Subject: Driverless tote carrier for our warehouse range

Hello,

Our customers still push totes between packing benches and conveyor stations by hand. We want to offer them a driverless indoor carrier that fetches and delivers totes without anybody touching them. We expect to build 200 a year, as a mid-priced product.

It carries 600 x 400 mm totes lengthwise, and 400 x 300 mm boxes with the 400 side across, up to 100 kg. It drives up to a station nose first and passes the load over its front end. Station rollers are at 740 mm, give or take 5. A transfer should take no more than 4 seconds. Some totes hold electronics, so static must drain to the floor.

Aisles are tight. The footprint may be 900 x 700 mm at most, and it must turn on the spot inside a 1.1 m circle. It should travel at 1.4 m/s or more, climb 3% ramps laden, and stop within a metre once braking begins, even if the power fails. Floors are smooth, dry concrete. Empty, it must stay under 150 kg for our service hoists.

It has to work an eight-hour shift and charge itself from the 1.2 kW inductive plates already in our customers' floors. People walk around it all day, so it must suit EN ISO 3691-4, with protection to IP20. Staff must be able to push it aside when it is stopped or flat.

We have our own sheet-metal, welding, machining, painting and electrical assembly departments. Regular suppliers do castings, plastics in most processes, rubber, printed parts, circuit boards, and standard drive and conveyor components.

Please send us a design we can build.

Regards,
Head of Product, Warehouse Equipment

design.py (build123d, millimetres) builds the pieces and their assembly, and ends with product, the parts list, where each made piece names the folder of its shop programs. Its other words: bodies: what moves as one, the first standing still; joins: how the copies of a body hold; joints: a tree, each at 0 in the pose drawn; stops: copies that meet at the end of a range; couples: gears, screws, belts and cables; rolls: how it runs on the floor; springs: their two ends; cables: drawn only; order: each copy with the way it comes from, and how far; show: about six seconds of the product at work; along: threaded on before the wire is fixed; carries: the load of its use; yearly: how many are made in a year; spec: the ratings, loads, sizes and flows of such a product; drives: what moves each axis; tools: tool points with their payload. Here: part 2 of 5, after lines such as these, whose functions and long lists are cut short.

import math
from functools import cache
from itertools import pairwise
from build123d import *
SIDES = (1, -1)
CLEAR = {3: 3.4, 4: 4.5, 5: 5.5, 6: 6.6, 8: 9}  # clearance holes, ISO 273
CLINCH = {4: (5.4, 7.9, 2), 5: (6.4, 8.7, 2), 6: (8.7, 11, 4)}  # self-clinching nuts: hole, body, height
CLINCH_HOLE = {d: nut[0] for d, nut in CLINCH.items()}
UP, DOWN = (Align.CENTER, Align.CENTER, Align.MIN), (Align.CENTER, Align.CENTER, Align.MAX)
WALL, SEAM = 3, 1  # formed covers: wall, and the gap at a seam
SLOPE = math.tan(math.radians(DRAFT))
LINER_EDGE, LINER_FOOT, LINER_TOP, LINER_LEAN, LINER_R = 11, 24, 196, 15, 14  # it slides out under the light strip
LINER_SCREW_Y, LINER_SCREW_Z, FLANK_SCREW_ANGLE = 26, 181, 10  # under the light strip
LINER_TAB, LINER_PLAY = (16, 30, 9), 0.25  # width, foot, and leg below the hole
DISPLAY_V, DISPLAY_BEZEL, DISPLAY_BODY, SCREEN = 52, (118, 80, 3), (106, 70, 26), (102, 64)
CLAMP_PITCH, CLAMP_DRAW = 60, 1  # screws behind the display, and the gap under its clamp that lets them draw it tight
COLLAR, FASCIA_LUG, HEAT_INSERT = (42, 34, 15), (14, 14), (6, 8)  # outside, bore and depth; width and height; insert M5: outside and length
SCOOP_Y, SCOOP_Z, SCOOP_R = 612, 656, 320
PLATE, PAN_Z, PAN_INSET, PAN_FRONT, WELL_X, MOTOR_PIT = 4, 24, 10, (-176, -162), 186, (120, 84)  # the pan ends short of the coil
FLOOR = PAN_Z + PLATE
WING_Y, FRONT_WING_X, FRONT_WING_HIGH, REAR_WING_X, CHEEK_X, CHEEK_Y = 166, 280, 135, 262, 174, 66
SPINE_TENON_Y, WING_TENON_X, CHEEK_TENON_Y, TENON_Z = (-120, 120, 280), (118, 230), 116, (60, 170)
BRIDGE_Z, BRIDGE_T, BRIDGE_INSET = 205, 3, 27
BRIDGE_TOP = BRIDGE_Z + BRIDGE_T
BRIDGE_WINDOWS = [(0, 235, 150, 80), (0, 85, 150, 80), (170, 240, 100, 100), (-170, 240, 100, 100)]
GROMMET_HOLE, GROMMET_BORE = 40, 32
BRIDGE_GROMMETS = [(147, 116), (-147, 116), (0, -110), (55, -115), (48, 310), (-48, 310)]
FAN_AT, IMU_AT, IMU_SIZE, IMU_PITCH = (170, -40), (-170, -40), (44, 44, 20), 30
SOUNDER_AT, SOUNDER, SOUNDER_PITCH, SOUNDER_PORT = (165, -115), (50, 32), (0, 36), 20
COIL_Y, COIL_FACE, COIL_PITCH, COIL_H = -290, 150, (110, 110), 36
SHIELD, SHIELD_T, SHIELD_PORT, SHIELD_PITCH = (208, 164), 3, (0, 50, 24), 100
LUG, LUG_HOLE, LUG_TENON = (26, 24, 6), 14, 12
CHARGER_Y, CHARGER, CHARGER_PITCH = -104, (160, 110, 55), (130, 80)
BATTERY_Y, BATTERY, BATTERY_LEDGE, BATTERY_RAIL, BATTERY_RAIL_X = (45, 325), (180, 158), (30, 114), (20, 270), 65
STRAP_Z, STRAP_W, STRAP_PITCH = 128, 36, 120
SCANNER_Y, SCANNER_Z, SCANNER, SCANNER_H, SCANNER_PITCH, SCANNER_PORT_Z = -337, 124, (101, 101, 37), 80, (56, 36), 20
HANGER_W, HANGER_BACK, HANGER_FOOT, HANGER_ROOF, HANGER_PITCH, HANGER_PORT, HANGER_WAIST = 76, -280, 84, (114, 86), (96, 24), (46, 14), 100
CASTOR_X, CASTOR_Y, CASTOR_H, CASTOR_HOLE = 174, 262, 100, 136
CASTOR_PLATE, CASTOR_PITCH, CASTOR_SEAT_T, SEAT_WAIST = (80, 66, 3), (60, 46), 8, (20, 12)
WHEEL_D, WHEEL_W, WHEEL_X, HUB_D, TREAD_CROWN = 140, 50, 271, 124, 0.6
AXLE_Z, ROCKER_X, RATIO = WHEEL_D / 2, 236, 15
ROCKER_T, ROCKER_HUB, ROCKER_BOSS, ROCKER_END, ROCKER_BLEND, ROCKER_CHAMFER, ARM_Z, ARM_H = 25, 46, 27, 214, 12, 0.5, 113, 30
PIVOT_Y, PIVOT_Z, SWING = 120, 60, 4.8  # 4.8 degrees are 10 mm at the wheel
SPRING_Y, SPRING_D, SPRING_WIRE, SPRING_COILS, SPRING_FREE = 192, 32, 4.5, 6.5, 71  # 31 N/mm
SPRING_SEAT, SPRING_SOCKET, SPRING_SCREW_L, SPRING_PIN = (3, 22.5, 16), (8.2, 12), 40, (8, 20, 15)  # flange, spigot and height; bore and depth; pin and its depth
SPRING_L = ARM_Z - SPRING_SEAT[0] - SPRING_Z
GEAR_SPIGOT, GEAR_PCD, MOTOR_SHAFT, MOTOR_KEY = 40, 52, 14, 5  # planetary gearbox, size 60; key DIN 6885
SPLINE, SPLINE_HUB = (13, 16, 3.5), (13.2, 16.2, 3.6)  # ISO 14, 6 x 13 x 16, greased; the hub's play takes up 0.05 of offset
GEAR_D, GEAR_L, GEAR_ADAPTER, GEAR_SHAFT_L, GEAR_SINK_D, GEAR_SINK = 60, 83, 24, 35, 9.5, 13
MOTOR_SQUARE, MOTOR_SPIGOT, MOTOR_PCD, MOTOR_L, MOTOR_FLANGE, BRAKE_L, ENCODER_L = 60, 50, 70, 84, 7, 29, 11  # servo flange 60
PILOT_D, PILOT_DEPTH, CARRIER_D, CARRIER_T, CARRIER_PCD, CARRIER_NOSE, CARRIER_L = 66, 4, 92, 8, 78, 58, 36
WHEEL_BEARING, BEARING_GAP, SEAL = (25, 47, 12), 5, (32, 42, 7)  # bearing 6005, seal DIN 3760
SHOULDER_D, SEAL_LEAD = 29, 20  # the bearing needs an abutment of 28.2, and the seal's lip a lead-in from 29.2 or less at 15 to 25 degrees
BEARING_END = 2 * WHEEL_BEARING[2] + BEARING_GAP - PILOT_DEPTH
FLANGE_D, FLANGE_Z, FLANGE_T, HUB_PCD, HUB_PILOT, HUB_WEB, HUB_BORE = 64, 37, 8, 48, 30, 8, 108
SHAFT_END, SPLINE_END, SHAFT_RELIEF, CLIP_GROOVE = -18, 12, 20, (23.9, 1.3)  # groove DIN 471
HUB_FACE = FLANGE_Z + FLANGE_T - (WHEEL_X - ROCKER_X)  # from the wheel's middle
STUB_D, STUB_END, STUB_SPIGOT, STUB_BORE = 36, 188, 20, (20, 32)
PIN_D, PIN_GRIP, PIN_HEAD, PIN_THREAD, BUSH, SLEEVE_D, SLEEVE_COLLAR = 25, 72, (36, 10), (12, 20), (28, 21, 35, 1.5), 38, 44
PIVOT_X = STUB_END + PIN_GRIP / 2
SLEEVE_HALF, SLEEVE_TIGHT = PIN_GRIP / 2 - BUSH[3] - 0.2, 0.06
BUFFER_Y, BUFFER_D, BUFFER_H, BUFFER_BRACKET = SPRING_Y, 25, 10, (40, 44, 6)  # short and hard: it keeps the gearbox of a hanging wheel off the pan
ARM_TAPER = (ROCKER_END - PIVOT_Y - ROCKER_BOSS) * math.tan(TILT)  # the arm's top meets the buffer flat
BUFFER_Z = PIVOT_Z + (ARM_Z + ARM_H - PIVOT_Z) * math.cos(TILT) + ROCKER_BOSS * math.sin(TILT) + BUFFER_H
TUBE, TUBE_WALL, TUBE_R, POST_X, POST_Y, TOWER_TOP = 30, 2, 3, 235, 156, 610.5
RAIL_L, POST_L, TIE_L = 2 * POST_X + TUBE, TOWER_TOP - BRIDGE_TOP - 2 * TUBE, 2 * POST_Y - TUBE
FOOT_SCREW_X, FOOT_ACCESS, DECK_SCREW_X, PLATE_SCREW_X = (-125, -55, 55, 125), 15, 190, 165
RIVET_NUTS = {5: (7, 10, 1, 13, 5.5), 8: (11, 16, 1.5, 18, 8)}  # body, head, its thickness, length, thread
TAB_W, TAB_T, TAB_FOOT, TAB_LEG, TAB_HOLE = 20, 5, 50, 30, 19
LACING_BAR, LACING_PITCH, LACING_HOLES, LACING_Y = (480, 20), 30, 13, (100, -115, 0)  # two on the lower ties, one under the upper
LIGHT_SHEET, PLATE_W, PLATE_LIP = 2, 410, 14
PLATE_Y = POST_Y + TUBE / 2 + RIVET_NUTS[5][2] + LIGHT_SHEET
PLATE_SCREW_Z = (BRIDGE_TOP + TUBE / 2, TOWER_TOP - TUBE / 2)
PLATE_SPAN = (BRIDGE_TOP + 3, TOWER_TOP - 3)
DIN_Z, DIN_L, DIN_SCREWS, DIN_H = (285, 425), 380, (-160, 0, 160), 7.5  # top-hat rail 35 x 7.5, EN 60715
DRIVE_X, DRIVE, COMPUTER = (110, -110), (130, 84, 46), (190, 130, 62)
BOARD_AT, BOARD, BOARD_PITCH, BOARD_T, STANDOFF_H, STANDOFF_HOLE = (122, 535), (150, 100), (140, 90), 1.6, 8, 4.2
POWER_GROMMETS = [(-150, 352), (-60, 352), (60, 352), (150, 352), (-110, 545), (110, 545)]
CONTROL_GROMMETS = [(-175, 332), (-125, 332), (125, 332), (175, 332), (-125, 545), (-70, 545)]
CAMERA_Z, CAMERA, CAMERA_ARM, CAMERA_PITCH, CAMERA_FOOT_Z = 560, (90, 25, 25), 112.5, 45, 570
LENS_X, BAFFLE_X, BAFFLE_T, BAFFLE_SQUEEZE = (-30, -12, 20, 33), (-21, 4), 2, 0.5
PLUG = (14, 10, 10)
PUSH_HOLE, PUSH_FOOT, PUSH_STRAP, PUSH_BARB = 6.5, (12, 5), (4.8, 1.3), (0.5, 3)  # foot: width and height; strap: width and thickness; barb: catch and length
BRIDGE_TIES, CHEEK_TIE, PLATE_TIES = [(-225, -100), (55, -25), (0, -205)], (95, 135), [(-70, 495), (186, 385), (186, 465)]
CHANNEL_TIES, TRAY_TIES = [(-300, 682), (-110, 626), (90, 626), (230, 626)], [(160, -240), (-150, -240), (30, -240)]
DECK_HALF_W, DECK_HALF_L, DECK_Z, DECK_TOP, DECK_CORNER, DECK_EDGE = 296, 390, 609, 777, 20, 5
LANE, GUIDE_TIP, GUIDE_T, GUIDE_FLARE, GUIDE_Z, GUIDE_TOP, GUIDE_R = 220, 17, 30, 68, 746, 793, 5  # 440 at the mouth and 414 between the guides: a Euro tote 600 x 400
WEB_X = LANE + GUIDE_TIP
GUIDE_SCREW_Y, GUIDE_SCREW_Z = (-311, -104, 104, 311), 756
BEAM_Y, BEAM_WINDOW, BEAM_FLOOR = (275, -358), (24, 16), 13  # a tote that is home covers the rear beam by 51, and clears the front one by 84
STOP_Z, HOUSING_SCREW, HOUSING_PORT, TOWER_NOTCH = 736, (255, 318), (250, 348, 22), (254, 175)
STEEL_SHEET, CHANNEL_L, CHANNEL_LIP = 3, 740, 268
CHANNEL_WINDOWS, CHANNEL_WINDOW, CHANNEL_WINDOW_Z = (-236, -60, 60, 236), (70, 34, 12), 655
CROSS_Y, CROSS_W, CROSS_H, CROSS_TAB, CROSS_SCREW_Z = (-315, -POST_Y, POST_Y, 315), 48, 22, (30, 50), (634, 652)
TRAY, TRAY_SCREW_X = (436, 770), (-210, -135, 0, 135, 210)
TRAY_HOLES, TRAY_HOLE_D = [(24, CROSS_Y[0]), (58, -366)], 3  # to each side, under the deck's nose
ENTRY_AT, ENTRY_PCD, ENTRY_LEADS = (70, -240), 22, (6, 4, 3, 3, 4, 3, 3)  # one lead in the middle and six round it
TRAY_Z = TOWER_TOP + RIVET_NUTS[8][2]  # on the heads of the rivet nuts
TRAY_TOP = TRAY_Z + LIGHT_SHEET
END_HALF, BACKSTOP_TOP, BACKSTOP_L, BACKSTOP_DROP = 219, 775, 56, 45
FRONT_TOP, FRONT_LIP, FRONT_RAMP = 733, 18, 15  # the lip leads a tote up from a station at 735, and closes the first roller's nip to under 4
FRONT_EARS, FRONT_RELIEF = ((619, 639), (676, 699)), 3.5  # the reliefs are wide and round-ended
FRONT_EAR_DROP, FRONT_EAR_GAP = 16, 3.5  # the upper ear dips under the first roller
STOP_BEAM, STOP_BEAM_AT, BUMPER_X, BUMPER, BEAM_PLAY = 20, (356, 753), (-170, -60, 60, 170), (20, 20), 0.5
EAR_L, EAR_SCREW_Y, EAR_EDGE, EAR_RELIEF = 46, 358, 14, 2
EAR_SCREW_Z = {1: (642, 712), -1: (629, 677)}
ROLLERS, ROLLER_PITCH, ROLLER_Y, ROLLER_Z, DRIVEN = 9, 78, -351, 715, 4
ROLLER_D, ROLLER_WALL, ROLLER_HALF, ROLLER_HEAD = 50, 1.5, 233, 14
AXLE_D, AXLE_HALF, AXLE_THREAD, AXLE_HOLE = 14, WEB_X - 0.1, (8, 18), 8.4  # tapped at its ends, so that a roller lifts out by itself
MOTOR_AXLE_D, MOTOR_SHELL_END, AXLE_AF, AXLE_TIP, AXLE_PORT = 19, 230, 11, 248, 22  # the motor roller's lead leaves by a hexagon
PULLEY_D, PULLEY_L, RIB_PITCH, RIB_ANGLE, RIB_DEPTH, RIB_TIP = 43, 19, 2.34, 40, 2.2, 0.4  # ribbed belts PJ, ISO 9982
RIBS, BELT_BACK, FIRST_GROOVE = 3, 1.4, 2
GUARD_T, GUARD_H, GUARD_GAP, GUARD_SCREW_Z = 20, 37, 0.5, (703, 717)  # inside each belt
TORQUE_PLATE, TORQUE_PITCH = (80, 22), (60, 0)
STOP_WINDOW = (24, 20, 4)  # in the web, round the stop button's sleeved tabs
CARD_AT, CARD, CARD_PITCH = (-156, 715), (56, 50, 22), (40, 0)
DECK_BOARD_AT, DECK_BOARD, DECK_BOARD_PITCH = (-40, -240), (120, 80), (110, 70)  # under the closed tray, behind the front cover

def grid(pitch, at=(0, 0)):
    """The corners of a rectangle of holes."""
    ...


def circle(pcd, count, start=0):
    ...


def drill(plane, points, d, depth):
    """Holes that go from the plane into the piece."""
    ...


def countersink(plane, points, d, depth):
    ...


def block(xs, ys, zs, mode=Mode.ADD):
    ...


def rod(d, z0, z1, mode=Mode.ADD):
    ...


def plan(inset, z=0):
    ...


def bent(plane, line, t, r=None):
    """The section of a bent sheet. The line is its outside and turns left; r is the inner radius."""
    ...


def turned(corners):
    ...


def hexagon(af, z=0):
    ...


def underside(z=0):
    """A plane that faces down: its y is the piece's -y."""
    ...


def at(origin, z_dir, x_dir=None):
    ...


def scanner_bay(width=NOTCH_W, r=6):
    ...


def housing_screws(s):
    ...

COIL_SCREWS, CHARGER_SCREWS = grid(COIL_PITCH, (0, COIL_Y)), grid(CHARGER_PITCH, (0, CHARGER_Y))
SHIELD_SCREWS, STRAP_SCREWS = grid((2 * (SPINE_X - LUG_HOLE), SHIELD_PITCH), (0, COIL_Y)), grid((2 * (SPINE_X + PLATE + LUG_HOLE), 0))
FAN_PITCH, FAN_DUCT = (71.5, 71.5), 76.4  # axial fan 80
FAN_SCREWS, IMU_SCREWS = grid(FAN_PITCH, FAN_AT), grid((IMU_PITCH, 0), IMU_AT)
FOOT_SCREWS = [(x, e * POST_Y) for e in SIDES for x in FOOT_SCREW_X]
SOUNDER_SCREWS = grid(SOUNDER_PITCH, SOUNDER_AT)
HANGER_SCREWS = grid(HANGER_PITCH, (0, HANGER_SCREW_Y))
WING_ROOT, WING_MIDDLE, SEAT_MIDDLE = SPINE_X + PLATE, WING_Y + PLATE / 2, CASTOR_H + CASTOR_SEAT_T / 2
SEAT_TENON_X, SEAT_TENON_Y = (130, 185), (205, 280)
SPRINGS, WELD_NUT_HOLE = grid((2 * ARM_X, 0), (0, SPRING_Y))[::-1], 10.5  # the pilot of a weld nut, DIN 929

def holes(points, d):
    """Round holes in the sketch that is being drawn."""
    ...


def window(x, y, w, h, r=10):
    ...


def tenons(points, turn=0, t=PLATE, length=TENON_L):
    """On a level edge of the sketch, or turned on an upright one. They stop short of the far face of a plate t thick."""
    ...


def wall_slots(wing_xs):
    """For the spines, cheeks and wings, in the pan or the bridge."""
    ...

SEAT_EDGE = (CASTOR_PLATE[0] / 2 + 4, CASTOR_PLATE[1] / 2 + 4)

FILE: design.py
def make_castor_seat():
    """The origin is on the swivel axis, and y points away from the wing. At the rear, the rocker's arm and spring stand in its waist."""
    x0, y0, (x1, y1) = WING_ROOT - CASTOR_X, WING_Y + PLATE - CASTOR_Y, SEAT_EDGE
    with BuildPart() as seat:
        with BuildSketch():
            Polygon((x0, y0), (x1 - SEAT_WAIST[0], y0), (x1 - SEAT_WAIST[0], -y1 - SEAT_WAIST[1]), (x1, -y1), (x1, y1), (x0, y1), align=None)
            holes(grid(CASTOR_PITCH), 8)
            tenons([(x - CASTOR_X, y0) for x in SEAT_TENON_X])
            tenons([(x0, y - CASTOR_Y) for y in SEAT_TENON_Y], 90)
        extrude(amount=CASTOR_SEAT_T / 2, both=True)
    return seat.part


def make_lug():
    """Tapped, for the coil's shield or the battery's strap. The origin is on the spine's face."""
    with BuildPart() as lug:
        with BuildSketch():
            Rectangle(*LUG[:2], align=(Align.MIN, Align.CENTER))
            tenons([(0, 0)], 90, length=LUG_TENON)
            holes([(LUG_HOLE, 0)], 6)
        extrude(amount=LUG[2] / 2, both=True)
    return lug.part


def make_liner_tab():
    """Welded under the bridge. The origin is on the tapped hole; the liner lies on z = 0."""
    (width, foot, leg), lean = LINER_TAB, math.radians(LINER_LEAN)
    rise = (BRIDGE_Z - LINER_SCREW_Z + (WALL + LINER_PLAY) * math.sin(lean)) / math.cos(lean)
    with BuildPart() as tab:
        extrude(bent(Plane.XZ, [(leg, 0), (-rise, 0), (-rise - foot * math.sin(lean), -foot * math.cos(lean))], TAB_T), amount=width / 2, both=True)
        rod(5, -TAB_T, 0, Mode.SUBTRACT)
    return tab.part


def make_coil_shield():
    """Aluminium, between the receiver coil's back and the steel of the chassis."""
    with BuildPart() as shield:
        with BuildSketch():
            with Locations((0, COIL_Y)):
                RectangleRounded(*SHIELD, 8)
                holes([SHIELD_PORT[:2]], SHIELD_PORT[2])
            holes(COIL_SCREWS, CLEAR[5])
            holes(SHIELD_SCREWS, CLEAR[6])
        extrude(amount=SHIELD_T)
    return shield.part


def make_battery_rail():
    with BuildPart() as rail:
        with BuildSketch():
            RectangleRounded(*BATTERY_RAIL, 5)
        extrude(amount=PLATE)
    return rail.part


def make_buffer_bracket():
    """The origin is on the buffer's stud."""
    width, arm, t = BUFFER_BRACKET
    back = WING_Y + PLATE - BUFFER_Y
    with BuildPart() as bracket:
        extrude(bent(Plane.YZ, [(back, BRIDGE_Z - BUFFER_Z), (back, 0), (back + arm, 0)], t), amount=width / 2, both=True)
        rod(6, 0, t, Mode.SUBTRACT)
    return bracket.part


def make_bridge():
    with BuildPart() as bridge:
        with BuildSketch():
            add(plan(BRIDGE_INSET))
            for opening in BRIDGE_WINDOWS:
                window(*opening, 20)
            holes(BRIDGE_GROMMETS, GROMMET_HOLE)
            wall_slots((WING_TENON_X, WING_TENON_X[:1]))
            holes([SOUNDER_AT], SOUNDER_PORT)
            holes(SOUNDER_SCREWS, CLEAR[4])
            holes([FAN_AT], FAN_DUCT)
            holes(FOOT_SCREWS, WELD_NUT_HOLE)
            holes(BRIDGE_TIES, PUSH_HOLE)
            add(scanner_bay(HANGER_W + 4, 2), mode=Mode.SUBTRACT)
            holes(HANGER_SCREWS, CLINCH_HOLE[5])
            holes(FAN_SCREWS + IMU_SCREWS, CLINCH_HOLE[4])
        extrude(amount=BRIDGE_T)
    return bridge.part


def make_scanner_hanger():
    """It hangs from the bridge by its roof, which closes the bay against fingers, and slides out forward with the scanner, between the light strip's ends."""
    low, high, front = SCANNER_Z - STEEL_SHEET, BRIDGE_TOP + STEEL_SHEET, HANGER_BACK - HANGER_ROOF[1]
    with BuildPart() as hanger:
        extrude(bent(Plane.YZ, [(HANGER_BACK - HANGER_FOOT, low), (HANGER_BACK, low), (HANGER_BACK, high), (front, high)], STEEL_SHEET), amount=HANGER_W / 2, both=True)
        block((-HANGER_ROOF[0] / 2, HANGER_ROOF[0] / 2), (front, HANGER_BACK - 10), (BRIDGE_TOP, high))
        block((-HANGER_WAIST / 2, HANGER_WAIST / 2), (HANGER_BACK - STEEL_SHEET, HANGER_BACK), (low + 10, LINER_TOP))  # wider beside the port
        drill(Plane.XY.offset(high), HANGER_SCREWS, CLEAR[5], STEEL_SHEET)
        countersink(underside(low), grid(SCANNER_PITCH, (0, -SCANNER_Y)), 4, STEEL_SHEET)
        with BuildSketch(Plane.XZ.offset(-HANGER_BACK)):
            with Locations((0, SCANNER_Z + SCANNER_PORT_Z)):
                RectangleRounded(*HANGER_PORT, 2)
        extrude(amount=STEEL_SHEET, mode=Mode.SUBTRACT)
    return hanger.part


def make_battery_strap():
    """Flat, across the battery's rear face. It meets the spines' lugs when the battery is home."""
    with BuildPart() as strap:
        with BuildSketch():
            RectangleRounded(2 * (WING_ROOT + LUG[0]), STRAP_W, 5)
            holes(grid((STRAP_PITCH, 0)), CLEAR[6])
            with Locations(*STRAP_SCREWS):
                SlotOverall(CLEAR[6] + 4, CLEAR[6], mode=Mode.SUBTRACT)
        extrude(amount=PLATE)
    return strap.part


def tube(length):
    """Square tube 30 x 30 x 2 along x, EN 10305-5."""
    with BuildPart() as piece:
        with BuildSketch(Plane.YZ):
            RectangleRounded(TUBE, TUBE, TUBE_R)
            RectangleRounded(TUBE - 2 * TUBE_WALL, TUBE - 2 * TUBE_WALL, TUBE_R - TUBE_WALL, mode=Mode.SUBTRACT)
        extrude(amount=length / 2, both=True)
    return piece.part


TUBE_TOP, TUBE_SIDE = Plane.XY.offset(TUBE / 2), Plane(origin=(0, TUBE / 2, 0), x_dir=(1, 0, 0), z_dir=(0, 1, 0))


def make_foot_rail():
    with BuildPart() as rail:
        add(tube(RAIL_L))
        drill(TUBE_TOP, [(x, 0) for x in FOOT_SCREW_X], FOOT_ACCESS, 2 * TUBE_WALL)  # the screw's head drops through
        drill(TUBE_TOP, [(x, 0) for x in FOOT_SCREW_X], CLEAR[8], TUBE)
        drill(TUBE_SIDE, grid((2 * PLATE_SCREW_X, 0)), RIVET_NUTS[5][0], 2 * TUBE_WALL)
    return rail.part


def make_head_rail():
    with BuildPart() as rail:
        add(tube(RAIL_L))
        drill(TUBE_TOP, grid((2 * DECK_SCREW_X, 0)), RIVET_NUTS[8][0], 2 * TUBE_WALL)
        drill(TUBE_SIDE, grid((2 * PLATE_SCREW_X, 0)), RIVET_NUTS[5][0], 2 * TUBE_WALL)
    return rail.part


def vented(length):
    with BuildPart() as piece:
        add(tube(length))
        drill(TUBE_TOP, [(0, 0)], CLEAR[4], 2 * TUBE_WALL)  # vent for welding
    return piece.part


def make_post():
    return vented(POST_L)


def make_tower_tie():
    return vented(TIE_L)


def make_lacing_bar():
    """Welded across the tower. The leads between the two plates are tied to it."""
    with BuildPart() as bar:
        with BuildSketch():
            RectangleRounded(*LACING_BAR, 2)
            with GridLocations(LACING_PITCH, 0, LACING_HOLES, 1):
                Circle(PUSH_HOLE / 2, mode=Mode.SUBTRACT)
        extrude(amount=STEEL_SHEET)
    return bar.part


def make_cover_tab():
    """The origin is on the tapped hole; the cover lies on z = 0."""
    with BuildPart() as tab:
        extrude(bent(Plane.XZ, [(TAB_LEG - TAB_HOLE, 0), (-TAB_HOLE, 0), (-TAB_HOLE, -TAB_FOOT)], TAB_T), amount=TAB_W / 2, both=True)
        rod(5, -TAB_T, 0, Mode.SUBTRACT)
    return tab.part


RAIL_SCREWS, BOARD_SCREWS = [(x, z) for z in DIN_Z for x in DIN_SCREWS], grid(BOARD_PITCH, BOARD_AT)
CAMERA_FEET = grid((CAMERA_PITCH, 0), (0, CAMERA_FOOT_Z))


def electronics_plate(grommets, standoffs=(), ties=()):
    """The units stand on z = 0, facing out of the tower; y is the height above the floor."""
    half, middle = PLATE_W / 2, sum(PLATE_SPAN) / 2
    section = bent(Plane.XZ.offset(-middle), [(-half, PLATE_LIP), (-half, -LIGHT_SHEET), (half, -LIGHT_SHEET), (half, PLATE_LIP)], LIGHT_SHEET)
    with BuildPart() as plate:
        extrude(section, amount=(PLATE_SPAN[1] - PLATE_SPAN[0]) / 2, both=True)
        drill(Plane.XY, [(s * PLATE_SCREW_X, z) for s in SIDES for z in PLATE_SCREW_Z], CLEAR[5], LIGHT_SHEET)
        drill(Plane.XY, RAIL_SCREWS + CAMERA_FEET, CLINCH_HOLE[5], LIGHT_SHEET)
        drill(Plane.XY, grommets, GROMMET_HOLE, LIGHT_SHEET)
        if standoffs:
            drill(Plane.XY, standoffs, STANDOFF_HOLE, LIGHT_SHEET)
        if ties:
            drill(Plane.XY, ties, PUSH_HOLE, LIGHT_SHEET)
    return plate.part


def make_power_plate():
    return electronics_plate(POWER_GROMMETS)


def make_control_plate():
    return electronics_plate(CONTROL_GROMMETS, BOARD_SCREWS, PLATE_TIES)


CAMERA_SEAT, LENS_Y = CAMERA_Z - CAMERA[1] / 2, PLATE_Y + CAMERA_ARM + CAMERA[2] / 2


def make_camera_bracket():
    """The origin is under the camera; its foot stands up on the plate."""
    foot = CAMERA_FOOT_Z - CAMERA_SEAT
    with BuildPart() as bracket:
        extrude(bent(Plane.YZ, [(-CAMERA_ARM, foot + 9), (-CAMERA_ARM, -STEEL_SHEET), (CAMERA[2] / 2, -STEEL_SHEET)], STEEL_SHEET), amount=CAMERA_PITCH / 2 + 10, both=True)
        drill(Plane.XY, grid((CAMERA_PITCH, 0)), CLEAR[3], STEEL_SHEET)
        drill(Plane.XZ.offset(CAMERA_ARM), grid((CAMERA_PITCH, 0), (0, foot)), CLEAR[5], STEEL_SHEET)
    return bracket.part


def make_camera_baffle():
    """Black foam from the camera's face to the dark insert, which keeps the projector's glare from the imagers. x is forward."""
    with BuildPart() as baffle:
        with BuildSketch():
            Rectangle(CAMERA[1], CAMERA[1], align=(Align.MIN, Align.CENTER))
            with Locations((SCOOP_Y - LENS_Y, SCOOP_Z - CAMERA_Z)):
                Circle(SCOOP_R + WALL - BAFFLE_SQUEEZE, mode=Mode.SUBTRACT)
        extrude(amount=BAFFLE_T / 2, both=True)
    return baffle.part


def make_display_clamp():
    """Two screws draw the display back until these legs bear behind the fascia, and go one turn further or until they seat. They are set with a threadlocker for plastics."""
    half, leg = DISPLAY_BODY[0] / 2 + 7, DISPLAY_BODY[2] - WALL + CLAMP_DRAW + LIGHT_SHEET
    with BuildPart() as clamp:
        extrude(bent(Plane.XZ, [(-half, leg), (-half, 0), (half, 0), (half, leg)], LIGHT_SHEET), amount=12, both=True)
        drill(Plane.XY.offset(LIGHT_SHEET), grid((CLAMP_PITCH, 0)), CLEAR[4], LIGHT_SHEET)
    return clamp.part


def board(size, pitch):
    with BuildPart() as bare:
        with BuildSketch():
            RectangleRounded(*size, 3)
            holes(grid(pitch), 3.2)
        extrude(amount=BOARD_T)
    return bare.part


def make_main_board():
    return board(BOARD, BOARD_PITCH)


def make_deck_board():
    return board(DECK_BOARD, DECK_BOARD_PITCH)




PIVOT_AT, ARM_LOW = (PIVOT_Y, PIVOT_Z - AXLE_Z), ARM_Z - AXLE_Z
GEAR_SCREWS, CARRIER_SCREWS, HUB_SCREWS, MOTOR_SCREWS = circle(GEAR_PCD, 4, 45), circle(CARRIER_PCD, 4), circle(HUB_PCD, 6), circle(MOTOR_PCD, 4, 45)


def tangents(a, ra, b, rb, s):
    """The ends of the line that touches two circles, on the left of the way from a to b (s = 1) or on its right."""
    turn = math.atan2(b[1] - a[1], b[0] - a[0]) + s * math.acos((ra - rb) / math.dist(a, b))
    return [(x + r * math.cos(turn), y + r * math.sin(turn)) for (x, y), r in ((a, ra), (b, rb))]


def rocker_outline():
    heel, top = PIVOT_Y + ROCKER_BOSS, ARM_LOW + ARM_H
    with BuildSketch() as outline:
        Polygon(*tangents((0, 0), ROCKER_HUB, PIVOT_AT, ROCKER_BOSS, -1), (heel, PIVOT_AT[1]), (heel, ARM_LOW), (ROCKER_END, ARM_LOW), (ROCKER_END, top - ARM_TAPER),
                *tangents((heel, top), 0, (0, 0), ROCKER_HUB, -1), align=None)
        Circle(ROCKER_HUB)
        with Locations(PIVOT_AT):
            Circle(ROCKER_BOSS)
        fillet(outline.vertices().filter_by(lambda v: abs(v.X - heel) < 0.01 and v.Y > 0), ROCKER_BLEND)
        fillet(outline.vertices().group_by(Axis.X)[-1], 3)
    return outline.sketch


def make_rocker():
    """The right one: x rearward from the wheel's axle."""
    with BuildPart() as rocker:
        extrude(rocker_outline(), amount=-ROCKER_T)
        chamfer(rocker.faces().filter_by(Plane.XY).edges(), ROCKER_CHAMFER)
        drill(Plane.XY, [(0, 0)], GEAR_SPIGOT, ROCKER_T)
        drill(Plane.XY, [(0, 0)], PILOT_D, PILOT_DEPTH)
        drill(Plane.XY, [PIVOT_AT], SLEEVE_D, ROCKER_T)
        mouths = rocker.edges().filter_by(GeomType.CIRCLE).filter_by(lambda e: e.is_closed)
        chamfer([e for e in mouths if (round(2 * e.radius), round(e.arc_center.Z)) in ((PILOT_D, 0), (SLEEVE_D, 0), (GEAR_SPIGOT, -ROCKER_T))], 0.5)
        drill(Plane.XY, GEAR_SCREWS, GEAR_SINK_D, GEAR_SINK)
        drill(Plane.XY, GEAR_SCREWS, CLEAR[5], ROCKER_T)
        drill(Plane.XY, CARRIER_SCREWS, 6, ROCKER_T)
        drill(Plane.XZ.offset(-ARM_LOW), [(SPRING_Y, -ROCKER_T / 2)], SPRING_PIN[0], SPRING_PIN[2] + 2)
    return rocker.part


def mirrored(piece):
    with BuildPart() as other:
        add(piece)
        mirror(about=Plane.YZ, mode=Mode.REPLACE)
    return other.part


def make_left_rocker():
    return mirrored(make_rocker())


CARRIER_OUT = [(CARRIER_NOSE, CARRIER_L, 1), (CARRIER_NOSE, CARRIER_T), (CARRIER_D, CARRIER_T, 0.5), (CARRIER_D, 0, 0.5), (PILOT_D - 0.03, 0), (PILOT_D - 0.03, 0.2 - PILOT_DEPTH, 0.5)]
CARRIER_IN = [(WHEEL_BEARING[1], 0.2 - PILOT_DEPTH, 0.5), (WHEEL_BEARING[1], BEARING_END), (SEAL[1], BEARING_END), (SEAL[1], CARRIER_L, 0.5)]


def make_bearing_carrier():
    with BuildPart() as carrier:
        revolve(turned(CARRIER_OUT + CARRIER_IN), Axis.Z)
        drill(Plane.XY.offset(CARRIER_T), CARRIER_SCREWS, CLEAR[6], CARRIER_T)
    return carrier.part


OUTER_SPACER, INNER_SPACER = (WHEEL_BEARING[1] - 0.2, 41), (31, WHEEL_BEARING[0] + 0.1)


def spacer_section(outside, bore):
    return [(outside, BEARING_GAP, 0.3), (outside, 0), (bore, 0), (bore, BEARING_GAP, 0.3)]


def make_bearing_spacer():
    with BuildPart() as spacer:
        revolve(turned(spacer_section(*OUTER_SPACER)), Axis.Z)
    return spacer.part


def make_inner_spacer():
    """It takes the force from inner ring to inner ring while the shaft is pressed in, so that none passes the balls."""
    with BuildPart() as spacer:
        revolve(turned(spacer_section(*INNER_SPACER)), Axis.Z)
    return spacer.part


JOURNAL_D, FLANGE_TOP = WHEEL_BEARING[0] + 0.01, FLANGE_Z + FLANGE_T  # k5
TRACK_Z = BEARING_END + (SEAL[0] - SHOULDER_D) / 2 / math.tan(math.radians(SEAL_LEAD))
SHAFT_OUT = [(JOURNAL_D, SHAFT_END, 1), (JOURNAL_D, BEARING_END), (SHOULDER_D, BEARING_END), (SEAL[0], TRACK_Z), (SEAL[0], FLANGE_Z), (FLANGE_D, FLANGE_Z, 0.5), (FLANGE_D, FLANGE_TOP, 0.5), (HUB_PILOT - 0.04, FLANGE_TOP), (HUB_PILOT - 0.04, FLANGE_TOP + 3, 0.5)]
SHAFT_IN = [(SHAFT_RELIEF, FLANGE_TOP + 3), (SHAFT_RELIEF, SPLINE_END), (SPLINE_HUB[0], SPLINE_END), (SPLINE_HUB[0], SHAFT_END, 0.5)]


def splines(size, z=0):
    """Six straight splines, without their core."""
    with BuildSketch(Plane.XY.offset(z)) as star:
        for turn in (0, 60, 120):
            Rectangle(size[1], size[2], rotation=turn)
    return star.sketch


def make_wheel_shaft():
    with BuildPart() as shaft:
        revolve(turned(SHAFT_OUT + SHAFT_IN), Axis.Z)
        with BuildSketch(Plane.XY.offset(-PILOT_DEPTH)):
            Circle(JOURNAL_D)
            Circle(CLIP_GROOVE[0] / 2, mode=Mode.SUBTRACT)
        extrude(amount=-CLIP_GROOVE[1], mode=Mode.SUBTRACT)
        extrude(splines(SPLINE_HUB, SHAFT_END), amount=SPLINE_END - SHAFT_END, mode=Mode.SUBTRACT)
        drill(Plane.XY.offset(FLANGE_TOP), HUB_SCREWS, 6, FLANGE_T)
    return shaft.part


HUB_TOP = HUB_FACE + HUB_WEB
HUB_INSIDE = [(HUB_BORE, -WHEEL_W / 2, 1), (HUB_BORE, HUB_FACE, 3), (HUB_PILOT, HUB_FACE, 0.5), (HUB_PILOT, HUB_TOP)]
HUB_DISH = [(HUB_BORE - 14, HUB_TOP), (HUB_BORE, WHEEL_W / 2), (HUB_D, WHEEL_W / 2), (HUB_D, -WHEEL_W / 2)]


def make_wheel_hub():
    with BuildPart() as hub:
        revolve(turned(HUB_INSIDE + HUB_DISH), Axis.Z)
        drill(Plane.XY.offset(HUB_TOP), HUB_SCREWS, CLEAR[6], HUB_WEB)
    return hub.part


def make_tread():
    """Polyurethane, moulded on the hub's blasted and primed rim."""
    edge = WHEEL_D - 2 * TREAD_CROWN
    with BuildPart() as tread:
        revolve(turned([(HUB_D, -WHEEL_W / 2), (edge, -WHEEL_W / 2, 2), (WHEEL_D, 0), (edge, WHEEL_W / 2, 2), (HUB_D, WHEEL_W / 2)]), Axis.Z)
    return tread.part


SLEEVE_SEAT = ROCKER_X - PIVOT_X
SLEEVE_OUT = [(SLEEVE_D - 0.4, -SLEEVE_HALF, 0.5), (SLEEVE_D - 0.4, SLEEVE_SEAT - ROCKER_T - 2), (SLEEVE_D + SLEEVE_TIGHT, SLEEVE_SEAT - ROCKER_T), (SLEEVE_D + SLEEVE_TIGHT, SLEEVE_SEAT), (SLEEVE_COLLAR, SLEEVE_SEAT, 0.3), (SLEEVE_COLLAR, SLEEVE_HALF, 0.5)]
SLEEVE_IN = [(BUSH[0], SLEEVE_HALF, 0.5), (BUSH[0], -SLEEVE_HALF, 0.5)]


def make_pivot_sleeve():
    with BuildPart() as sleeve:
        revolve(turned(SLEEVE_OUT + SLEEVE_IN), Axis.Z)
    return sleeve.part


PIN_PILOT_D, PIN_PILOT_END = STUB_BORE[0] - 0.02, 2 - PIN_GRIP - STUB_BORE[1]

PIN_TIP, PIN_RELIEF = PIN_PILOT_END - PIN_THREAD[1], (9.4, 3)
PIN_OUT = [(PIN_THREAD[0], PIN_TIP, 1.2), (PIN_THREAD[0], PIN_PILOT_END), (PIN_PILOT_D, PIN_PILOT_END, 0.8), (PIN_PILOT_D, -PIN_GRIP), (PIN_D - 0.05, -PIN_GRIP, 0.5), (PIN_D - 0.05, 0)]


def make_pivot_pin():
    """Its pilot sits in the stub axle's reamed bore, and its shoulder is drawn against the stub's end."""
    with BuildPart() as pin:
        revolve(turned(PIN_OUT + [(0, 0), (0, PIN_TIP)]), Axis.Z)
        rod(PIN_THREAD[0] + 1, PIN_PILOT_END - PIN_RELIEF[1], PIN_PILOT_END, Mode.SUBTRACT)
        rod(PIN_RELIEF[0], PIN_PILOT_END - PIN_RELIEF[1], PIN_PILOT_END)
        extrude(hexagon(PIN_HEAD[0]), amount=PIN_HEAD[1])
    return pin.part


def make_drive_spring():
    """As fitted; its ends are closed and ground."""
    return ring(SPRING_D, SPRING_D - 2 * SPRING_WIRE, 0, SPRING_L)


SPRING_SEAT_OUT = [(SPRING_SEAT[1], SPRING_SEAT[2], 1), (SPRING_SEAT[1], SPRING_SEAT[0]), (SPRING_D, SPRING_SEAT[0]), (SPRING_D, 0, 0.5)]


def make_spring_seat():
    """The lower one rides on the tip of its screw, and the upper one sits on a pin under the arm."""
    with BuildPart() as seat:
        revolve(turned(SPRING_SEAT_OUT + [(SPRING_SOCKET[0], 0, 0.5), SPRING_SOCKET, (0, SPRING_SOCKET[1]), (0, SPRING_SEAT[2])]), Axis.Z)
    return seat.part


# ---------------------------------------------------------------- roller deck

ROLLER_YS = [ROLLER_Y + k * ROLLER_PITCH for k in range(ROLLERS)]
GUARD_YS = [(a + b) / 2 for a, b in pairwise(ROLLER_YS)]
GUARD_SCREWS = [(y, z) for y in GUARD_YS for z in GUARD_SCREW_Z]
AXLE_SCREWS = {s: [(y, ROLLER_Z) for k, y in enumerate(ROLLER_YS) if (s, k) != (1, DRIVEN)] for s in SIDES}
TORQUE_SCREWS = grid(TORQUE_PITCH, (ROLLER_YS[DRIVEN], ROLLER_Z))
CARD_SCREWS = grid(CARD_PITCH, CARD_AT)
EAR_SCREWS = [(e * EAR_SCREW_Y, z) for e in SIDES for z in EAR_SCREW_Z[e]]
GUIDE_SCREWS, BEAMS = ([(y, GUIDE_SCREW_Z) for y in ys] for ys in (GUIDE_SCREW_Y, BEAM_Y))
CROSS_SCREWS = [(y, z) for y in CROSS_Y for z in CROSS_SCREW_Z]


def channel(s):
    """The web lies on x = 0, and the lips follow the draft of the housing. s = 1 carries the motor roller's plate and card."""
    low, high = (lambda x: DECK_Z + WALL + (x - LANE) * SLOPE), (lambda x: DECK_TOP - WALL - (x - LANE) * SLOPE)
    line = [(CHANNEL_LIP, high(CHANNEL_LIP)), (WEB_X, high(WEB_X)), (WEB_X, low(WEB_X)), (CHANNEL_LIP, low(CHANNEL_LIP))]
    section = bent(Plane.XZ, [(s * (x - WEB_X), z) for x, z in line][::s], STEEL_SHEET)
    with BuildSketch() as cuts:
        with Locations(*[(y, CHANNEL_WINDOW_Z) for y in CHANNEL_WINDOWS]):
            RectangleRounded(*CHANNEL_WINDOW)
        with Locations((0, STOP_Z)):
            RectangleRounded(*STOP_WINDOW)
        own = [([(ROLLER_YS[DRIVEN], ROLLER_Z)], AXLE_PORT), (TORQUE_SCREWS, CLINCH_HOLE[5]), (CARD_SCREWS, CLEAR[4])] if s > 0 else [(GUARD_SCREWS, CLEAR[4])]
        for points, d in [(CROSS_SCREWS, CLEAR[6]), (EAR_SCREWS, CLEAR[5]), (GUIDE_SCREWS, CLINCH_HOLE[5]), (BEAMS, CLEAR[8]), (CHANNEL_TIES, PUSH_HOLE), (AXLE_SCREWS[s] + [STOP_BEAM_AT], AXLE_HOLE), *own]:
            with Locations(*points):
                Circle(d / 2)
    with BuildPart() as side:
        extrude(section, amount=CHANNEL_L / 2, both=True)
        extrude(Plane.YZ * cuts.sketch, amount=2 * STEEL_SHEET, both=True, mode=Mode.SUBTRACT)
        with Locations(*[Pos(-s * WEB_X, 0, 0) * screw for screw in housing_screws(s)]):
            Cylinder(CLINCH_HOLE[5] / 2, 20, mode=Mode.SUBTRACT)
    return side.part


def make_motor_channel():
    return channel(1)


def make_belt_channel():
    return channel(-1)


def make_cross_tie():
    body = WEB_X - 4 * STEEL_SHEET
    with BuildPart() as tie:
        extrude(bent(Plane.YZ, [(-CROSS_W / 2, CROSS_H), (-CROSS_W / 2, 0), (CROSS_W / 2, 0), (CROSS_W / 2, CROSS_H)], STEEL_SHEET), amount=body, both=True)
        extrude(bent(Plane.XZ, [(-WEB_X, CROSS_TAB[1]), (-WEB_X, 0), (WEB_X, 0), (WEB_X, CROSS_TAB[1])], STEEL_SHEET), amount=CROSS_TAB[0] / 2, both=True)
        drill(Plane.XY.offset(STEEL_SHEET), grid((2 * DECK_SCREW_X, 0)), CLEAR[8], STEEL_SHEET)
        drill(Plane.XY.offset(STEEL_SHEET), [(x, 0) for x in TRAY_SCREW_X], CLINCH_HOLE[5], STEEL_SHEET)
        drill(Plane.YZ.offset(WEB_X), [(0, z - TRAY_TOP) for z in CROSS_SCREW_Z], CLINCH_HOLE[6], 2 * WEB_X)
    return tie.part


TRAY_SCREWS = [(x, y) for y in (CROSS_Y[0], CROSS_Y[-1]) for x in TRAY_SCREW_X]
DECK_SCREWS, DECK_BOARD_SCREWS = grid((2 * DECK_SCREW_X, 2 * POST_Y)), grid(DECK_BOARD_PITCH, DECK_BOARD_AT)


def make_deck_tray():
    with BuildPart() as tray:
        with BuildSketch():
            RectangleRounded(*TRAY, 3)
            holes(TRAY_SCREWS, CLEAR[5])
            holes(DECK_SCREWS, CLEAR[8])
            holes([ENTRY_AT], GROMMET_HOLE)
            holes(DECK_BOARD_SCREWS, STANDOFF_HOLE)
            holes(TRAY_TIES, PUSH_HOLE)
            holes([(s * x, y) for s in SIDES for x, y in TRAY_HOLES], TRAY_HOLE_D)
        extrude(amount=LIGHT_SHEET)
    return tray.part


def ears(t, low, high):
    """The two ears of an end of the deck, whose face lies on y = 0, and the strip between them."""
    return bent(Plane.XY.offset(low), [(END_HALF, -EAR_L), (END_HALF, 0), (-END_HALF, 0), (-END_HALF, -EAR_L)], t)


def make_front_plate():
    """Half a laden tote on its lip, 490 N down and 240 N rearward, moves the lip 0.8 toward the roller."""
    t, (under, over) = STEEL_SHEET, FRONT_EARS[-1]
    with BuildPart() as plate:
        extrude(bent(Plane.YZ, [(0, TRAY_Z), (0, FRONT_TOP), (-FRONT_LIP, FRONT_TOP + FRONT_LIP * math.tan(math.radians(FRONT_RAMP)))], t), amount=END_HALF, both=True)
        for low, high in FRONT_EARS:
            for s in SIDES:
                block((s * (END_HALF - 2 * t), s * END_HALF), (-t, 0), (low, high), Mode.SUBTRACT)
            with BuildSketch(Plane.XZ):  # reliefs with round ends
                with Locations(*grid((2 * END_HALF, high - low + FRONT_RELIEF), (0, (low + high) / 2))):
                    SlotOverall(2 * (2 * t + FRONT_RELIEF), FRONT_RELIEF)
            extrude(amount=t, mode=Mode.SUBTRACT)
            extrude(ears(t, low, high), amount=high - low, dir=(0, 0, 1))
        with BuildSketch(Plane.YZ.offset(END_HALF), Plane.YZ.offset(t - END_HALF)):
            Polygon((-4 * t, under), (-EAR_L, under), (-EAR_L, under - FRONT_EAR_DROP), align=None)
        extrude(amount=t, dir=(-1, 0, 0))
        with BuildSketch(Plane.YZ):
            with Locations((-DECK_HALF_L - ROLLER_Y, ROLLER_Z)):
                Circle(ROLLER_D / 2 + FRONT_EAR_GAP)
            with Locations((0, over)):
                Rectangle(2 * EAR_L, ROLLER_D, align=Align.MAX, mode=Mode.INTERSECT)
        extrude(amount=END_HALF, both=True, mode=Mode.SUBTRACT)
        drill(Plane.YZ.offset(END_HALF), [(EAR_SCREW_Y - DECK_HALF_L, z) for z in EAR_SCREW_Z[-1]], CLINCH_HOLE[5], 2 * END_HALF)
    return plate.part


def make_backstop():
    """A cover only: the buffers stand 8 out of its holes, on a beam of their own."""
    low, high = EAR_SCREW_Z[1][0] - EAR_EDGE, EAR_SCREW_Z[1][1] + EAR_EDGE
    with BuildPart() as end:
        extrude(bent(Plane.YZ, [(0, TRAY_Z), (0, BACKSTOP_TOP), (-BACKSTOP_L, BACKSTOP_TOP), (-BACKSTOP_L, BACKSTOP_TOP - BACKSTOP_DROP)], LIGHT_SHEET), amount=END_HALF, both=True)
        for s in SIDES:
            block((s * (END_HALF - 2.5 * LIGHT_SHEET), s * END_HALF), (-LIGHT_SHEET, 0), (low - EAR_RELIEF, high + EAR_RELIEF), Mode.SUBTRACT)
        extrude(ears(LIGHT_SHEET, low, high), amount=high - low, dir=(0, 0, 1))
        drill(Plane.YZ.offset(END_HALF), [(EAR_SCREW_Y - DECK_HALF_L, z) for z in EAR_SCREW_Z[1]], CLINCH_HOLE[5], 2 * END_HALF)
        drill(Plane.XZ.offset(BACKSTOP_L), [(x, STOP_BEAM_AT[1]) for x in BUMPER_X], BUMPER[0] + 2, LIGHT_SHEET)
    return end.part


def make_stop_beam():
    """Square bar along x, screwed between the channels' webs."""
    with BuildPart() as beam:
        Box(2 * AXLE_HALF, STOP_BEAM, STOP_BEAM)
        drill(Plane.XZ.offset(STOP_BEAM / 2), [(x, 0) for x in BUMPER_X], 6, STOP_BEAM)
        for s in SIDES:
            drill(Plane((s * AXLE_HALF, 0, 0), z_dir=(s, 0, 0)), [(0, 0)], *AXLE_THREAD)
    return beam.part


def make_finger_guard():
    """It fills the nips between a belt and its two pulleys. Its stem passes between two rollers; y is up from their axes."""
    r = ROLLER_D / 2 + GUARD_GAP
    with BuildPart() as guard:
        with BuildSketch():
            Rectangle(ROLLER_PITCH - 2 * r, GUARD_H)
            Rectangle(ROLLER_PITCH - r, GUARD_H / 2, align=(Align.CENTER, Align.MIN))
            holes(grid((ROLLER_PITCH, 0)), 2 * r)
            holes([(0, z - ROLLER_Z) for z in GUARD_SCREW_Z], 4)
        extrude(amount=GUARD_T)
    return guard.part


GUIDE_LEAD, GUIDE_REBATE = 1.5, BACKSTOP_L + SEAM


def guide_outline():
    with BuildSketch() as outline:
        Rectangle(2 * DECK_HALF_L, GUIDE_TOP - GUIDE_Z, align=(Align.CENTER, Align.MIN))
        fillet(outline.vertices().group_by(Axis.Y)[-1], GUIDE_R)
    return outline.sketch


def beam_notch():
    """Where the stop beam passes under the guide's rear end, inside the backstop."""
    with BuildSketch() as gap:
        with Locations((-STOP_BEAM_AT[0], STOP_BEAM_AT[1] - GUIDE_Z - 3)):
            RectangleRounded(STOP_BEAM + 2 * BEAM_PLAY, STOP_BEAM + 2 * BEAM_PLAY + 12, 3.5)
    return gap.sketch


def beam_windows():
    """Round the photocells; they are open at the guide's lower edge."""
    with BuildSketch() as windows:
        with Locations(*[(-y, 0) for y in BEAM_Y]):
            RectangleRounded(BEAM_WINDOW[0], 2 * BEAM_WINDOW[1], 3.5)
    return windows.sketch


def make_guide():
    """The right one: x is forward. Its back lies on z = 0, and the tote slides along its top face, which flares at the mouth."""
    y, end = GUIDE_SCREW_Z - GUIDE_Z, DECK_HALF_L
    with BuildPart() as guide:
        extrude(guide_outline(), amount=GUIDE_T)
        chamfer(guide.faces().sort_by(Axis.Z)[-1].edges(), GUIDE_LEAD)
        with BuildSketch(Plane.XZ):
            Polygon((end, GUIDE_TIP), (end, GUIDE_T), (end - GUIDE_FLARE, GUIDE_T), align=None)
            with Locations((-end, GUIDE_TIP)):  # a rebate for the backstop
                Rectangle(GUIDE_REBATE, GUIDE_T, align=Align.MIN)
        extrude(amount=GUIDE_TOP - GUIDE_Z, dir=(0, 1, 0), mode=Mode.SUBTRACT)
        extrude(Pos(0, 0, BEAM_FLOOR) * beam_windows(), amount=GUIDE_T, mode=Mode.SUBTRACT)
        drill(Plane.XY.offset(BEAM_FLOOR), [(-x, y) for x in BEAM_Y], 8, BEAM_FLOOR)
        countersink(Plane.XY.offset(GUIDE_T), [(x, y) for x in GUIDE_SCREW_Y], 5, GUIDE_T)
        extrude(beam_notch(), amount=GUIDE_T, mode=Mode.SUBTRACT)
    return guide.part


def make_left_guide():
    return mirrored(make_guide())


def make_torque_plate():
    with BuildPart() as plate:
        with BuildSketch():
            RectangleRounded(*TORQUE_PLATE, 5)
            add(hexagon(AXLE_AF + 0.2), mode=Mode.SUBTRACT)
            holes(grid(TORQUE_PITCH), CLEAR[5])
        extrude(amount=PLATE)
    return plate.part


def vees(heights, depth=RIB_DEPTH):
    """Grooves or ribs on the pulley's diameter, in a half section."""
    half = lambda down: RIB_TIP / 2 + (RIB_DEPTH - down) * math.tan(math.radians(RIB_ANGLE / 2))
    with BuildSketch(Plane.XZ) as section:
        with Locations(*[(PULLEY_D / 2, z) for z in heights]):
            Polygon((0.1, -half(-0.1)), (0.1, half(-0.1)), (-depth, half(depth)), (-depth, -half(depth)), align=None)
    return section.sketch


# ---------------------------------------------------------------- standard parts

CAP_HEADS = {3: (5.5, 2.5), 4: (7, 3), 5: (8.5, 4), 6: (10, 5), 8: (13, 6)}  # ISO 4762: head, key
BUTTON_HEADS = {3: (5.7, 1.65, 2), 4: (7.6, 2.2, 2.5), 5: (9.5, 2.75, 3), 6: (10.5, 3.3, 4), 8: (14, 4.4, 5)}  # ISO 7380: head, height, key


@cache
def make_cap_screw(d, length):
    head, key = CAP_HEADS[d]
    with BuildPart() as screw:
        revolve(turned([(0, -length), (d, -length, 0.1 * d), (d, 0), (head, 0), (head, d, 0.1 * d), (0, d)]), Axis.Z)
        extrude(hexagon(key, d), amount=-0.55 * d, mode=Mode.SUBTRACT)
    return screw.part


@cache
def make_button_screw(d, length):
    head, height, key = BUTTON_HEADS[d]
    with BuildPart() as screw:
        with BuildSketch(Plane.XZ):
            with BuildLine():
                Polyline((0.65 * key, height), (0, height), (0, -length), (0.4 * d, -length), (d / 2, 0.1 * d - length), (d / 2, 0), (head / 2, 0), (head / 2, 0.15 * height))
                RadiusArc((head / 2, 0.15 * height), (0.65 * key, height), -0.6 * head)
            make_face()
        revolve(axis=Axis.Z)
        extrude(hexagon(key, height), amount=-0.6 * height, mode=Mode.SUBTRACT)
    return screw.part


@cache
def make_sunk_screw(d, length):
    with BuildPart() as screw:
        revolve(turned([(0, -length), (d, -length, 0.1 * d), (d, -0.62 * d), (2.24 * d, 0), (0, 0)]), Axis.Z)
        extrude(hexagon((d + 1) / 2), amount=-0.4 * d, mode=Mode.SUBTRACT)
    return screw.part


def ring(outer, bore, z0, z1):
    with BuildPart() as piece:
        rod(outer, z0, z1)
        rod(bore, z0, z1, Mode.SUBTRACT)
    return piece.part


def make_ear_spacer():
    return ring(10, 5.3, 0, WEB_X - END_HALF)


def make_standoff():
    return ring(STANDOFF_HOLE, 3, 0, STANDOFF_H)


def make_heat_insert():
    return ring(HEAT_INSERT[0], 5, -HEAT_INSERT[1], 0)


def make_spring_pin():
    d, length, _ = SPRING_PIN
    with BuildPart() as pin:
        revolve(turned([(0, 0), (d, 0, 0.1 * d), (d, length, 0.1 * d), (0, length)]), Axis.Z)
    return pin.part


def make_photocell_nut():
    with BuildPart() as nut:
        extrude(hexagon(13), amount=4)
        rod(8, 0, 4, Mode.SUBTRACT)
    return nut.part


def make_weld_nut():
    with BuildPart() as nut:
        extrude(hexagon(14), amount=6.5)
        rod(10.4, -0.9, 0)
        rod(8, -0.9, 6.5, Mode.SUBTRACT)
    return nut.part


def make_rivet_nut(d):
    body, head, t, length, thread = RIVET_NUTS[d]
    with BuildPart() as nut:
        revolve(turned([(d, t - length), (body, t - length, 0.4), (body, 0), (head, 0), (head, t), (d + 0.8, t), (d + 0.8, t - length + thread), (d, t - length + thread)]), Axis.Z)
    return nut.part


@cache
def make_clinch_nut(d):
    hole, body, height = CLINCH[d]
    with BuildPart() as nut:
        revolve(turned([(d, -0.9), (hole, -0.9), (hole, 0), (body, 0), (body, height), (d, height)]), Axis.Z)
    return nut.part


def make_bearing_ring(outer):
    bore, outside, width = WHEEL_BEARING
    track = bore + 0.32 * (outside - bore)
    return ring(outside, track + 0.2, 0, width) if outer else ring(track, bore, 0, width)


def make_circlip():
    inner = CLIP_GROOVE[0] / 2
    with BuildPart() as clip:
        with BuildSketch():
            with Locations((0, 0.6)):
                Circle(inner + 2.4)
            with Locations((0, -inner - 1)):
                RectangleRounded(12, 6, 1)
            Circle(inner, mode=Mode.SUBTRACT)
            Rectangle(4.2, 40, align=(Align.CENTER, Align.MAX), mode=Mode.SUBTRACT)
            holes(grid((8.2, 0), (0, -inner - 1.8)), 2)
        extrude(amount=1.2)
    return clip.part


def make_shaft_seal():
    d, outside, w = SEAL
    with BuildPart() as seal:
        revolve(turned([(outside, 0, 0.4), (outside, w, 0.4), (outside - 3, w), (outside - 3, 2), (d + 4, 2), (d + 4, w - 0.5), (d + 3, w - 0.5), (d, 5), (d + 3, 0)]), Axis.Z)
    return seal.part


def make_pivot_bush():
    outside, length, flange, t = BUSH
    with BuildPart() as bush:
        revolve(turned([(PIN_D, t - length), (outside, t - length, 0.5), (outside, 0), (flange, 0), (flange, t), (PIN_D, t)]), Axis.Z)
    return bush.part


def make_buffer_stud(d):
    with BuildPart() as stud:
        rod(d, 0, 2)
        rod(6, -10, 0)
    return stud.part


def make_buffer_rubber(d, height):
    with BuildPart() as rubber:
        rod(d, 2, height)
    return rubber.part


def make_grommet(panel):
    with BuildPart() as grommet:
        revolve(turned([(GROMMET_BORE, 2.5, 0.8), (GROMMET_BORE, -panel - 2.5, 0.8), (GROMMET_HOLE + 6, -panel - 2.5), (GROMMET_HOLE + 6, -panel), (GROMMET_HOLE, -panel), (GROMMET_HOLE, 0), (GROMMET_HOLE + 6, 0), (GROMMET_HOLE + 6, 2.5)]), Axis.Z)
    return grommet.part


ENTRY_HOLES = [(0, 0)] + circle(ENTRY_PCD, 6)


def make_cable_entry():
    """A split membrane that seals round each lead."""
    with BuildPart() as entry:
        add(make_grommet(LIGHT_SHEET))
        rod(GROMMET_HOLE, -LIGHT_SHEET, 0)
        for spot, d in zip(ENTRY_HOLES, ENTRY_LEADS):
            drill(Plane.XY, [spot], d, LIGHT_SHEET)
    return entry.part


def make_cable_tie(bundle, sheet):
    """Drawn shut round a bundle that runs along x. Its foot stands on z = 0, and its barb catches behind the sheet."""
    (foot, height), (width, t), (catch, point), stem = PUSH_FOOT, PUSH_STRAP, PUSH_BARB, PUSH_HOLE - 0.2
    with BuildPart() as tie:
        revolve(turned([(0, -sheet - point), (stem / 2, -sheet - point), (PUSH_HOLE + 2 * catch, -sheet), (stem, -sheet), (stem, 0), (foot, 0), (stem, t), (stem, height), (0, height)]), Axis.Z)
        with BuildSketch(Plane.YZ):
            with Locations((0, height + bundle / 2)):
                Circle(bundle / 2 + t)
                Circle(bundle / 2, mode=Mode.SUBTRACT)
        extrude(amount=width / 2, both=True)
    return tie.part


def make_edge_trim():
    w, h, r = CHANNEL_WINDOW
    with BuildPart() as trim:
        for more, z0, z1, mode in ((3, -STEEL_SHEET - 1.5, -STEEL_SHEET, Mode.ADD), (0, -STEEL_SHEET, 0, Mode.ADD), (3, 0, 1.5, Mode.ADD), (-2, -STEEL_SHEET - 1.5, 1.5, Mode.SUBTRACT)):
            with BuildSketch(Plane.XY.offset(z0)):
                RectangleRounded(w + 2 * more, h + 2 * more, r + more)
            extrude(amount=z1 - z0, mode=mode)
    return trim.part


def make_belt():
    """Its ribs lie in the pulleys' grooves, and its back rides just clear of them."""
    with BuildSketch(Plane.XZ) as back:
        with Locations((PULLEY_D / 2 + 0.1, 0)):
            Rectangle(BELT_BACK, RIBS * RIB_PITCH, align=(Align.MIN, Align.CENTER))
    section = (back.sketch + vees([(k - RIBS // 2) * RIB_PITCH for k in range(RIBS)], RIB_DEPTH - 0.4)).face().rotate(Axis.Z, 90)
    with BuildPart() as belt:
        revolve(section, Axis.Z, 180)
        extrude(section, amount=ROLLER_PITCH, dir=(1, 0, 0))
        add(belt.part.rotate(Axis((ROLLER_PITCH / 2, 0, 0), (0, 0, 1)), 180))
    return belt.part


DIN_HALF, DIN_HAT = 17.5, 13.5


def make_din_rail():
    half = [(DIN_HAT, 0), (DIN_HAT, DIN_H - 1), (DIN_HALF, DIN_H - 1), (DIN_HALF, DIN_H), (DIN_HAT - 1, DIN_H), (DIN_HAT - 1, 1)]
    with BuildPart() as rail:
        with BuildSketch(Plane.YZ):
            Polygon(*half, *[(-y, z) for y, z in half[::-1]], align=None)
        extrude(amount=DIN_L / 2, both=True)
        drill(Plane.XY.offset(1), [(x, 0) for x in DIN_SCREWS], CLEAR[5], 1)
    return rail.part


# ---------------------------------------------------------------- bought units. Each lead ends in a keyed plug


def sockets(places):
    with Locations(*places.values()):
        Box(*PLUG, align=UP)
        with Locations((PLUG[0] / 2, 0, 0)):
            Box(2, 3, PLUG[2] - 2, align=UP)  # key


def on_face(z, **spots):
    return {name: Pos(x, y, z) for name, (x, y) in spots.items()}


def unit(size, plugs, tapped=(), fins=0):
    """A boxed unit on z = 0: with tapped holes M4 in its back, or else with a clip for the top-hat rail."""
    w, h, d = size
    back = 0 if tapped else DIN_H - 3
    with BuildPart() as box:
        block((-w / 2, w / 2), (-h / 2, h / 2), (back, d))
        fillet(box.edges().filter_by(Axis.Z), 2)
        if tapped:
            drill(underside(), tapped, 4, 9)
        else:
            block((-w, w), (0.6 - DIN_HALF, DIN_HALF - 0.6), (0, DIN_H), Mode.SUBTRACT)
            block((-w, w), (-DIN_HALF, DIN_HALF), (DIN_H - 1, DIN_H), Mode.SUBTRACT)
        for k in range(fins):
            y = (k - (fins - 1) / 2) * 6
            block((-w, w), (y - 1.5, y + 1.5), (d - 8, d), Mode.SUBTRACT)
        if plugs:
            sockets(plugs)
    return box.part


FUSE, DRIVE_FUSES, ISOLATOR, CONTACTOR, RESISTOR, CHOPPER = (36, 96, 70), (72, 96, 70), (44, 96, 70), (45, 96, 76), (30, 96, 60), (48, 84, 70)
CONVERTER, STANDBY, SAFETY, RADIO = (86, 125, 104), (60, 125, 104), (135, 100, 90), (46, 100, 76)
DRIVE_PLUGS = on_face(DRIVE[2], supply=(-48, 30), link=(-16, 30), safe=(16, 30), bus=(48, 30), motor=(-40, -30), logic=(0, -30), encoder=(40, -30))
COMPUTER_PLUGS = on_face(COMPUTER[2], supply=(75, 50), board=(45, 50), standby=(15, 50), radio=(-15, 50), display=(-45, 50), front=(-75, 50), scanner=(75, -50), bus=(45, -50), charger=(15, -50), battery=(-15, -50), imu=(-45, -50), rear=(-75, -50))
FUSE_PLUGS, ISOLATOR_PLUGS = on_face(FUSE[2], feed=(0, -36), out=(0, 36)), on_face(ISOLATOR[2], feed=(0, -36), out=(-10, 36), aux=(10, 36), coil=(0, 0))
DRIVE_FUSES_PLUGS = on_face(DRIVE_FUSES[2], feed=(0, 36), left=(24, -36), chopper=(0, -36), right=(-24, -36))
CONTACTOR_PLUGS = on_face(CONTACTOR[2], top=(11, 36), top_tap=(-11, 36), low=(11, -36), low_tap=(-11, -36), coil=(0, 0))
RESISTOR_PLUGS, CHOPPER_PLUGS = on_face(RESISTOR[2], top=(0, 36), low=(0, -36)), on_face(CHOPPER[2], supply=(0, 30))
CONVERTER_PLUGS = on_face(CONVERTER[2], feed=(0, -50), out=(0, 50))
STANDBY_PLUGS = on_face(STANDBY[2], feed=(15, 50), reserve=(-15, 50), out=(15, -50), signal=(-15, -50))
SAFETY_PLUGS = on_face(SAFETY[2], supply=(50, 36), scanner=(-50, -36), left=(-17, -36), right=(17, -36), first=(50, -36), second=(50, 0), deck=(-50, 36), stop=(17, 36), reset=(-17, 36))
RADIO_PLUGS = on_face(RADIO[2], lan=(0, -30), supply=(0, 10))
SOUNDER_PLUGS = {"supply": at((0, 0, 0), (0, 0, -1), (1, 0, 0))}
IMU_PLUGS = on_face(IMU_SIZE[2], bus=(0, 0))
CARD_PLUGS = {name: at((x, -CARD[1] / 2, CARD[2] / 2), (0, -1, 0), (1, 0, 0)) for name, x in (("motor", 18), ("supply", -18))}
BATTERY_L, BATTERY_Z = BATTERY_Y[1] - BATTERY_Y[0], FLOOR + PLATE
BATTERY_PLUGS = {name: Pos(x, BATTERY_L - BATTERY_LEDGE[0] / 2, BATTERY_LEDGE[1]) for name, x in (("out", -56), ("bus", -39), ("wake", 39), ("charge", 56))}
CHARGER_PLUGS = on_face(CHARGER[2], coil=(-40, -35), out=(55, -11), bus=(20, -35))
COIL_PLUGS = on_face(COIL_H, out=SHIELD_PORT[:2])
SCANNER_PLUGS = {name: at((x, SCANNER[1] / 2, SCANNER_PORT_Z), (0, 1, 0), (1, 0, 0)) for name, x in (("system", -10), ("lan", 10))}
CAMERA_PLUGS = {"usb": at((-30, -CAMERA[2] / 2, CAMERA[1] / 2), (0, -1, 0), (1, 0, 0))}
DISPLAY_PLUGS = {"video": at((0, 24, -DISPLAY_BODY[2]), (0, 0, -1), (1, 0, 0))}


def make_servo_drive():
    return unit(DRIVE, DRIVE_PLUGS, fins=7)


def make_computer():
    return unit(COMPUTER, COMPUTER_PLUGS, fins=13)


def make_fuse_holder():
    return unit(FUSE, FUSE_PLUGS)


def make_drive_fuses():
    return unit(DRIVE_FUSES, DRIVE_FUSES_PLUGS)


def make_precharge_resistor():
    return unit(RESISTOR, RESISTOR_PLUGS, fins=7)


def make_brake_chopper():
    return unit(CHOPPER, CHOPPER_PLUGS, fins=7)


def make_standby_supply():
    return unit(STANDBY, STANDBY_PLUGS)
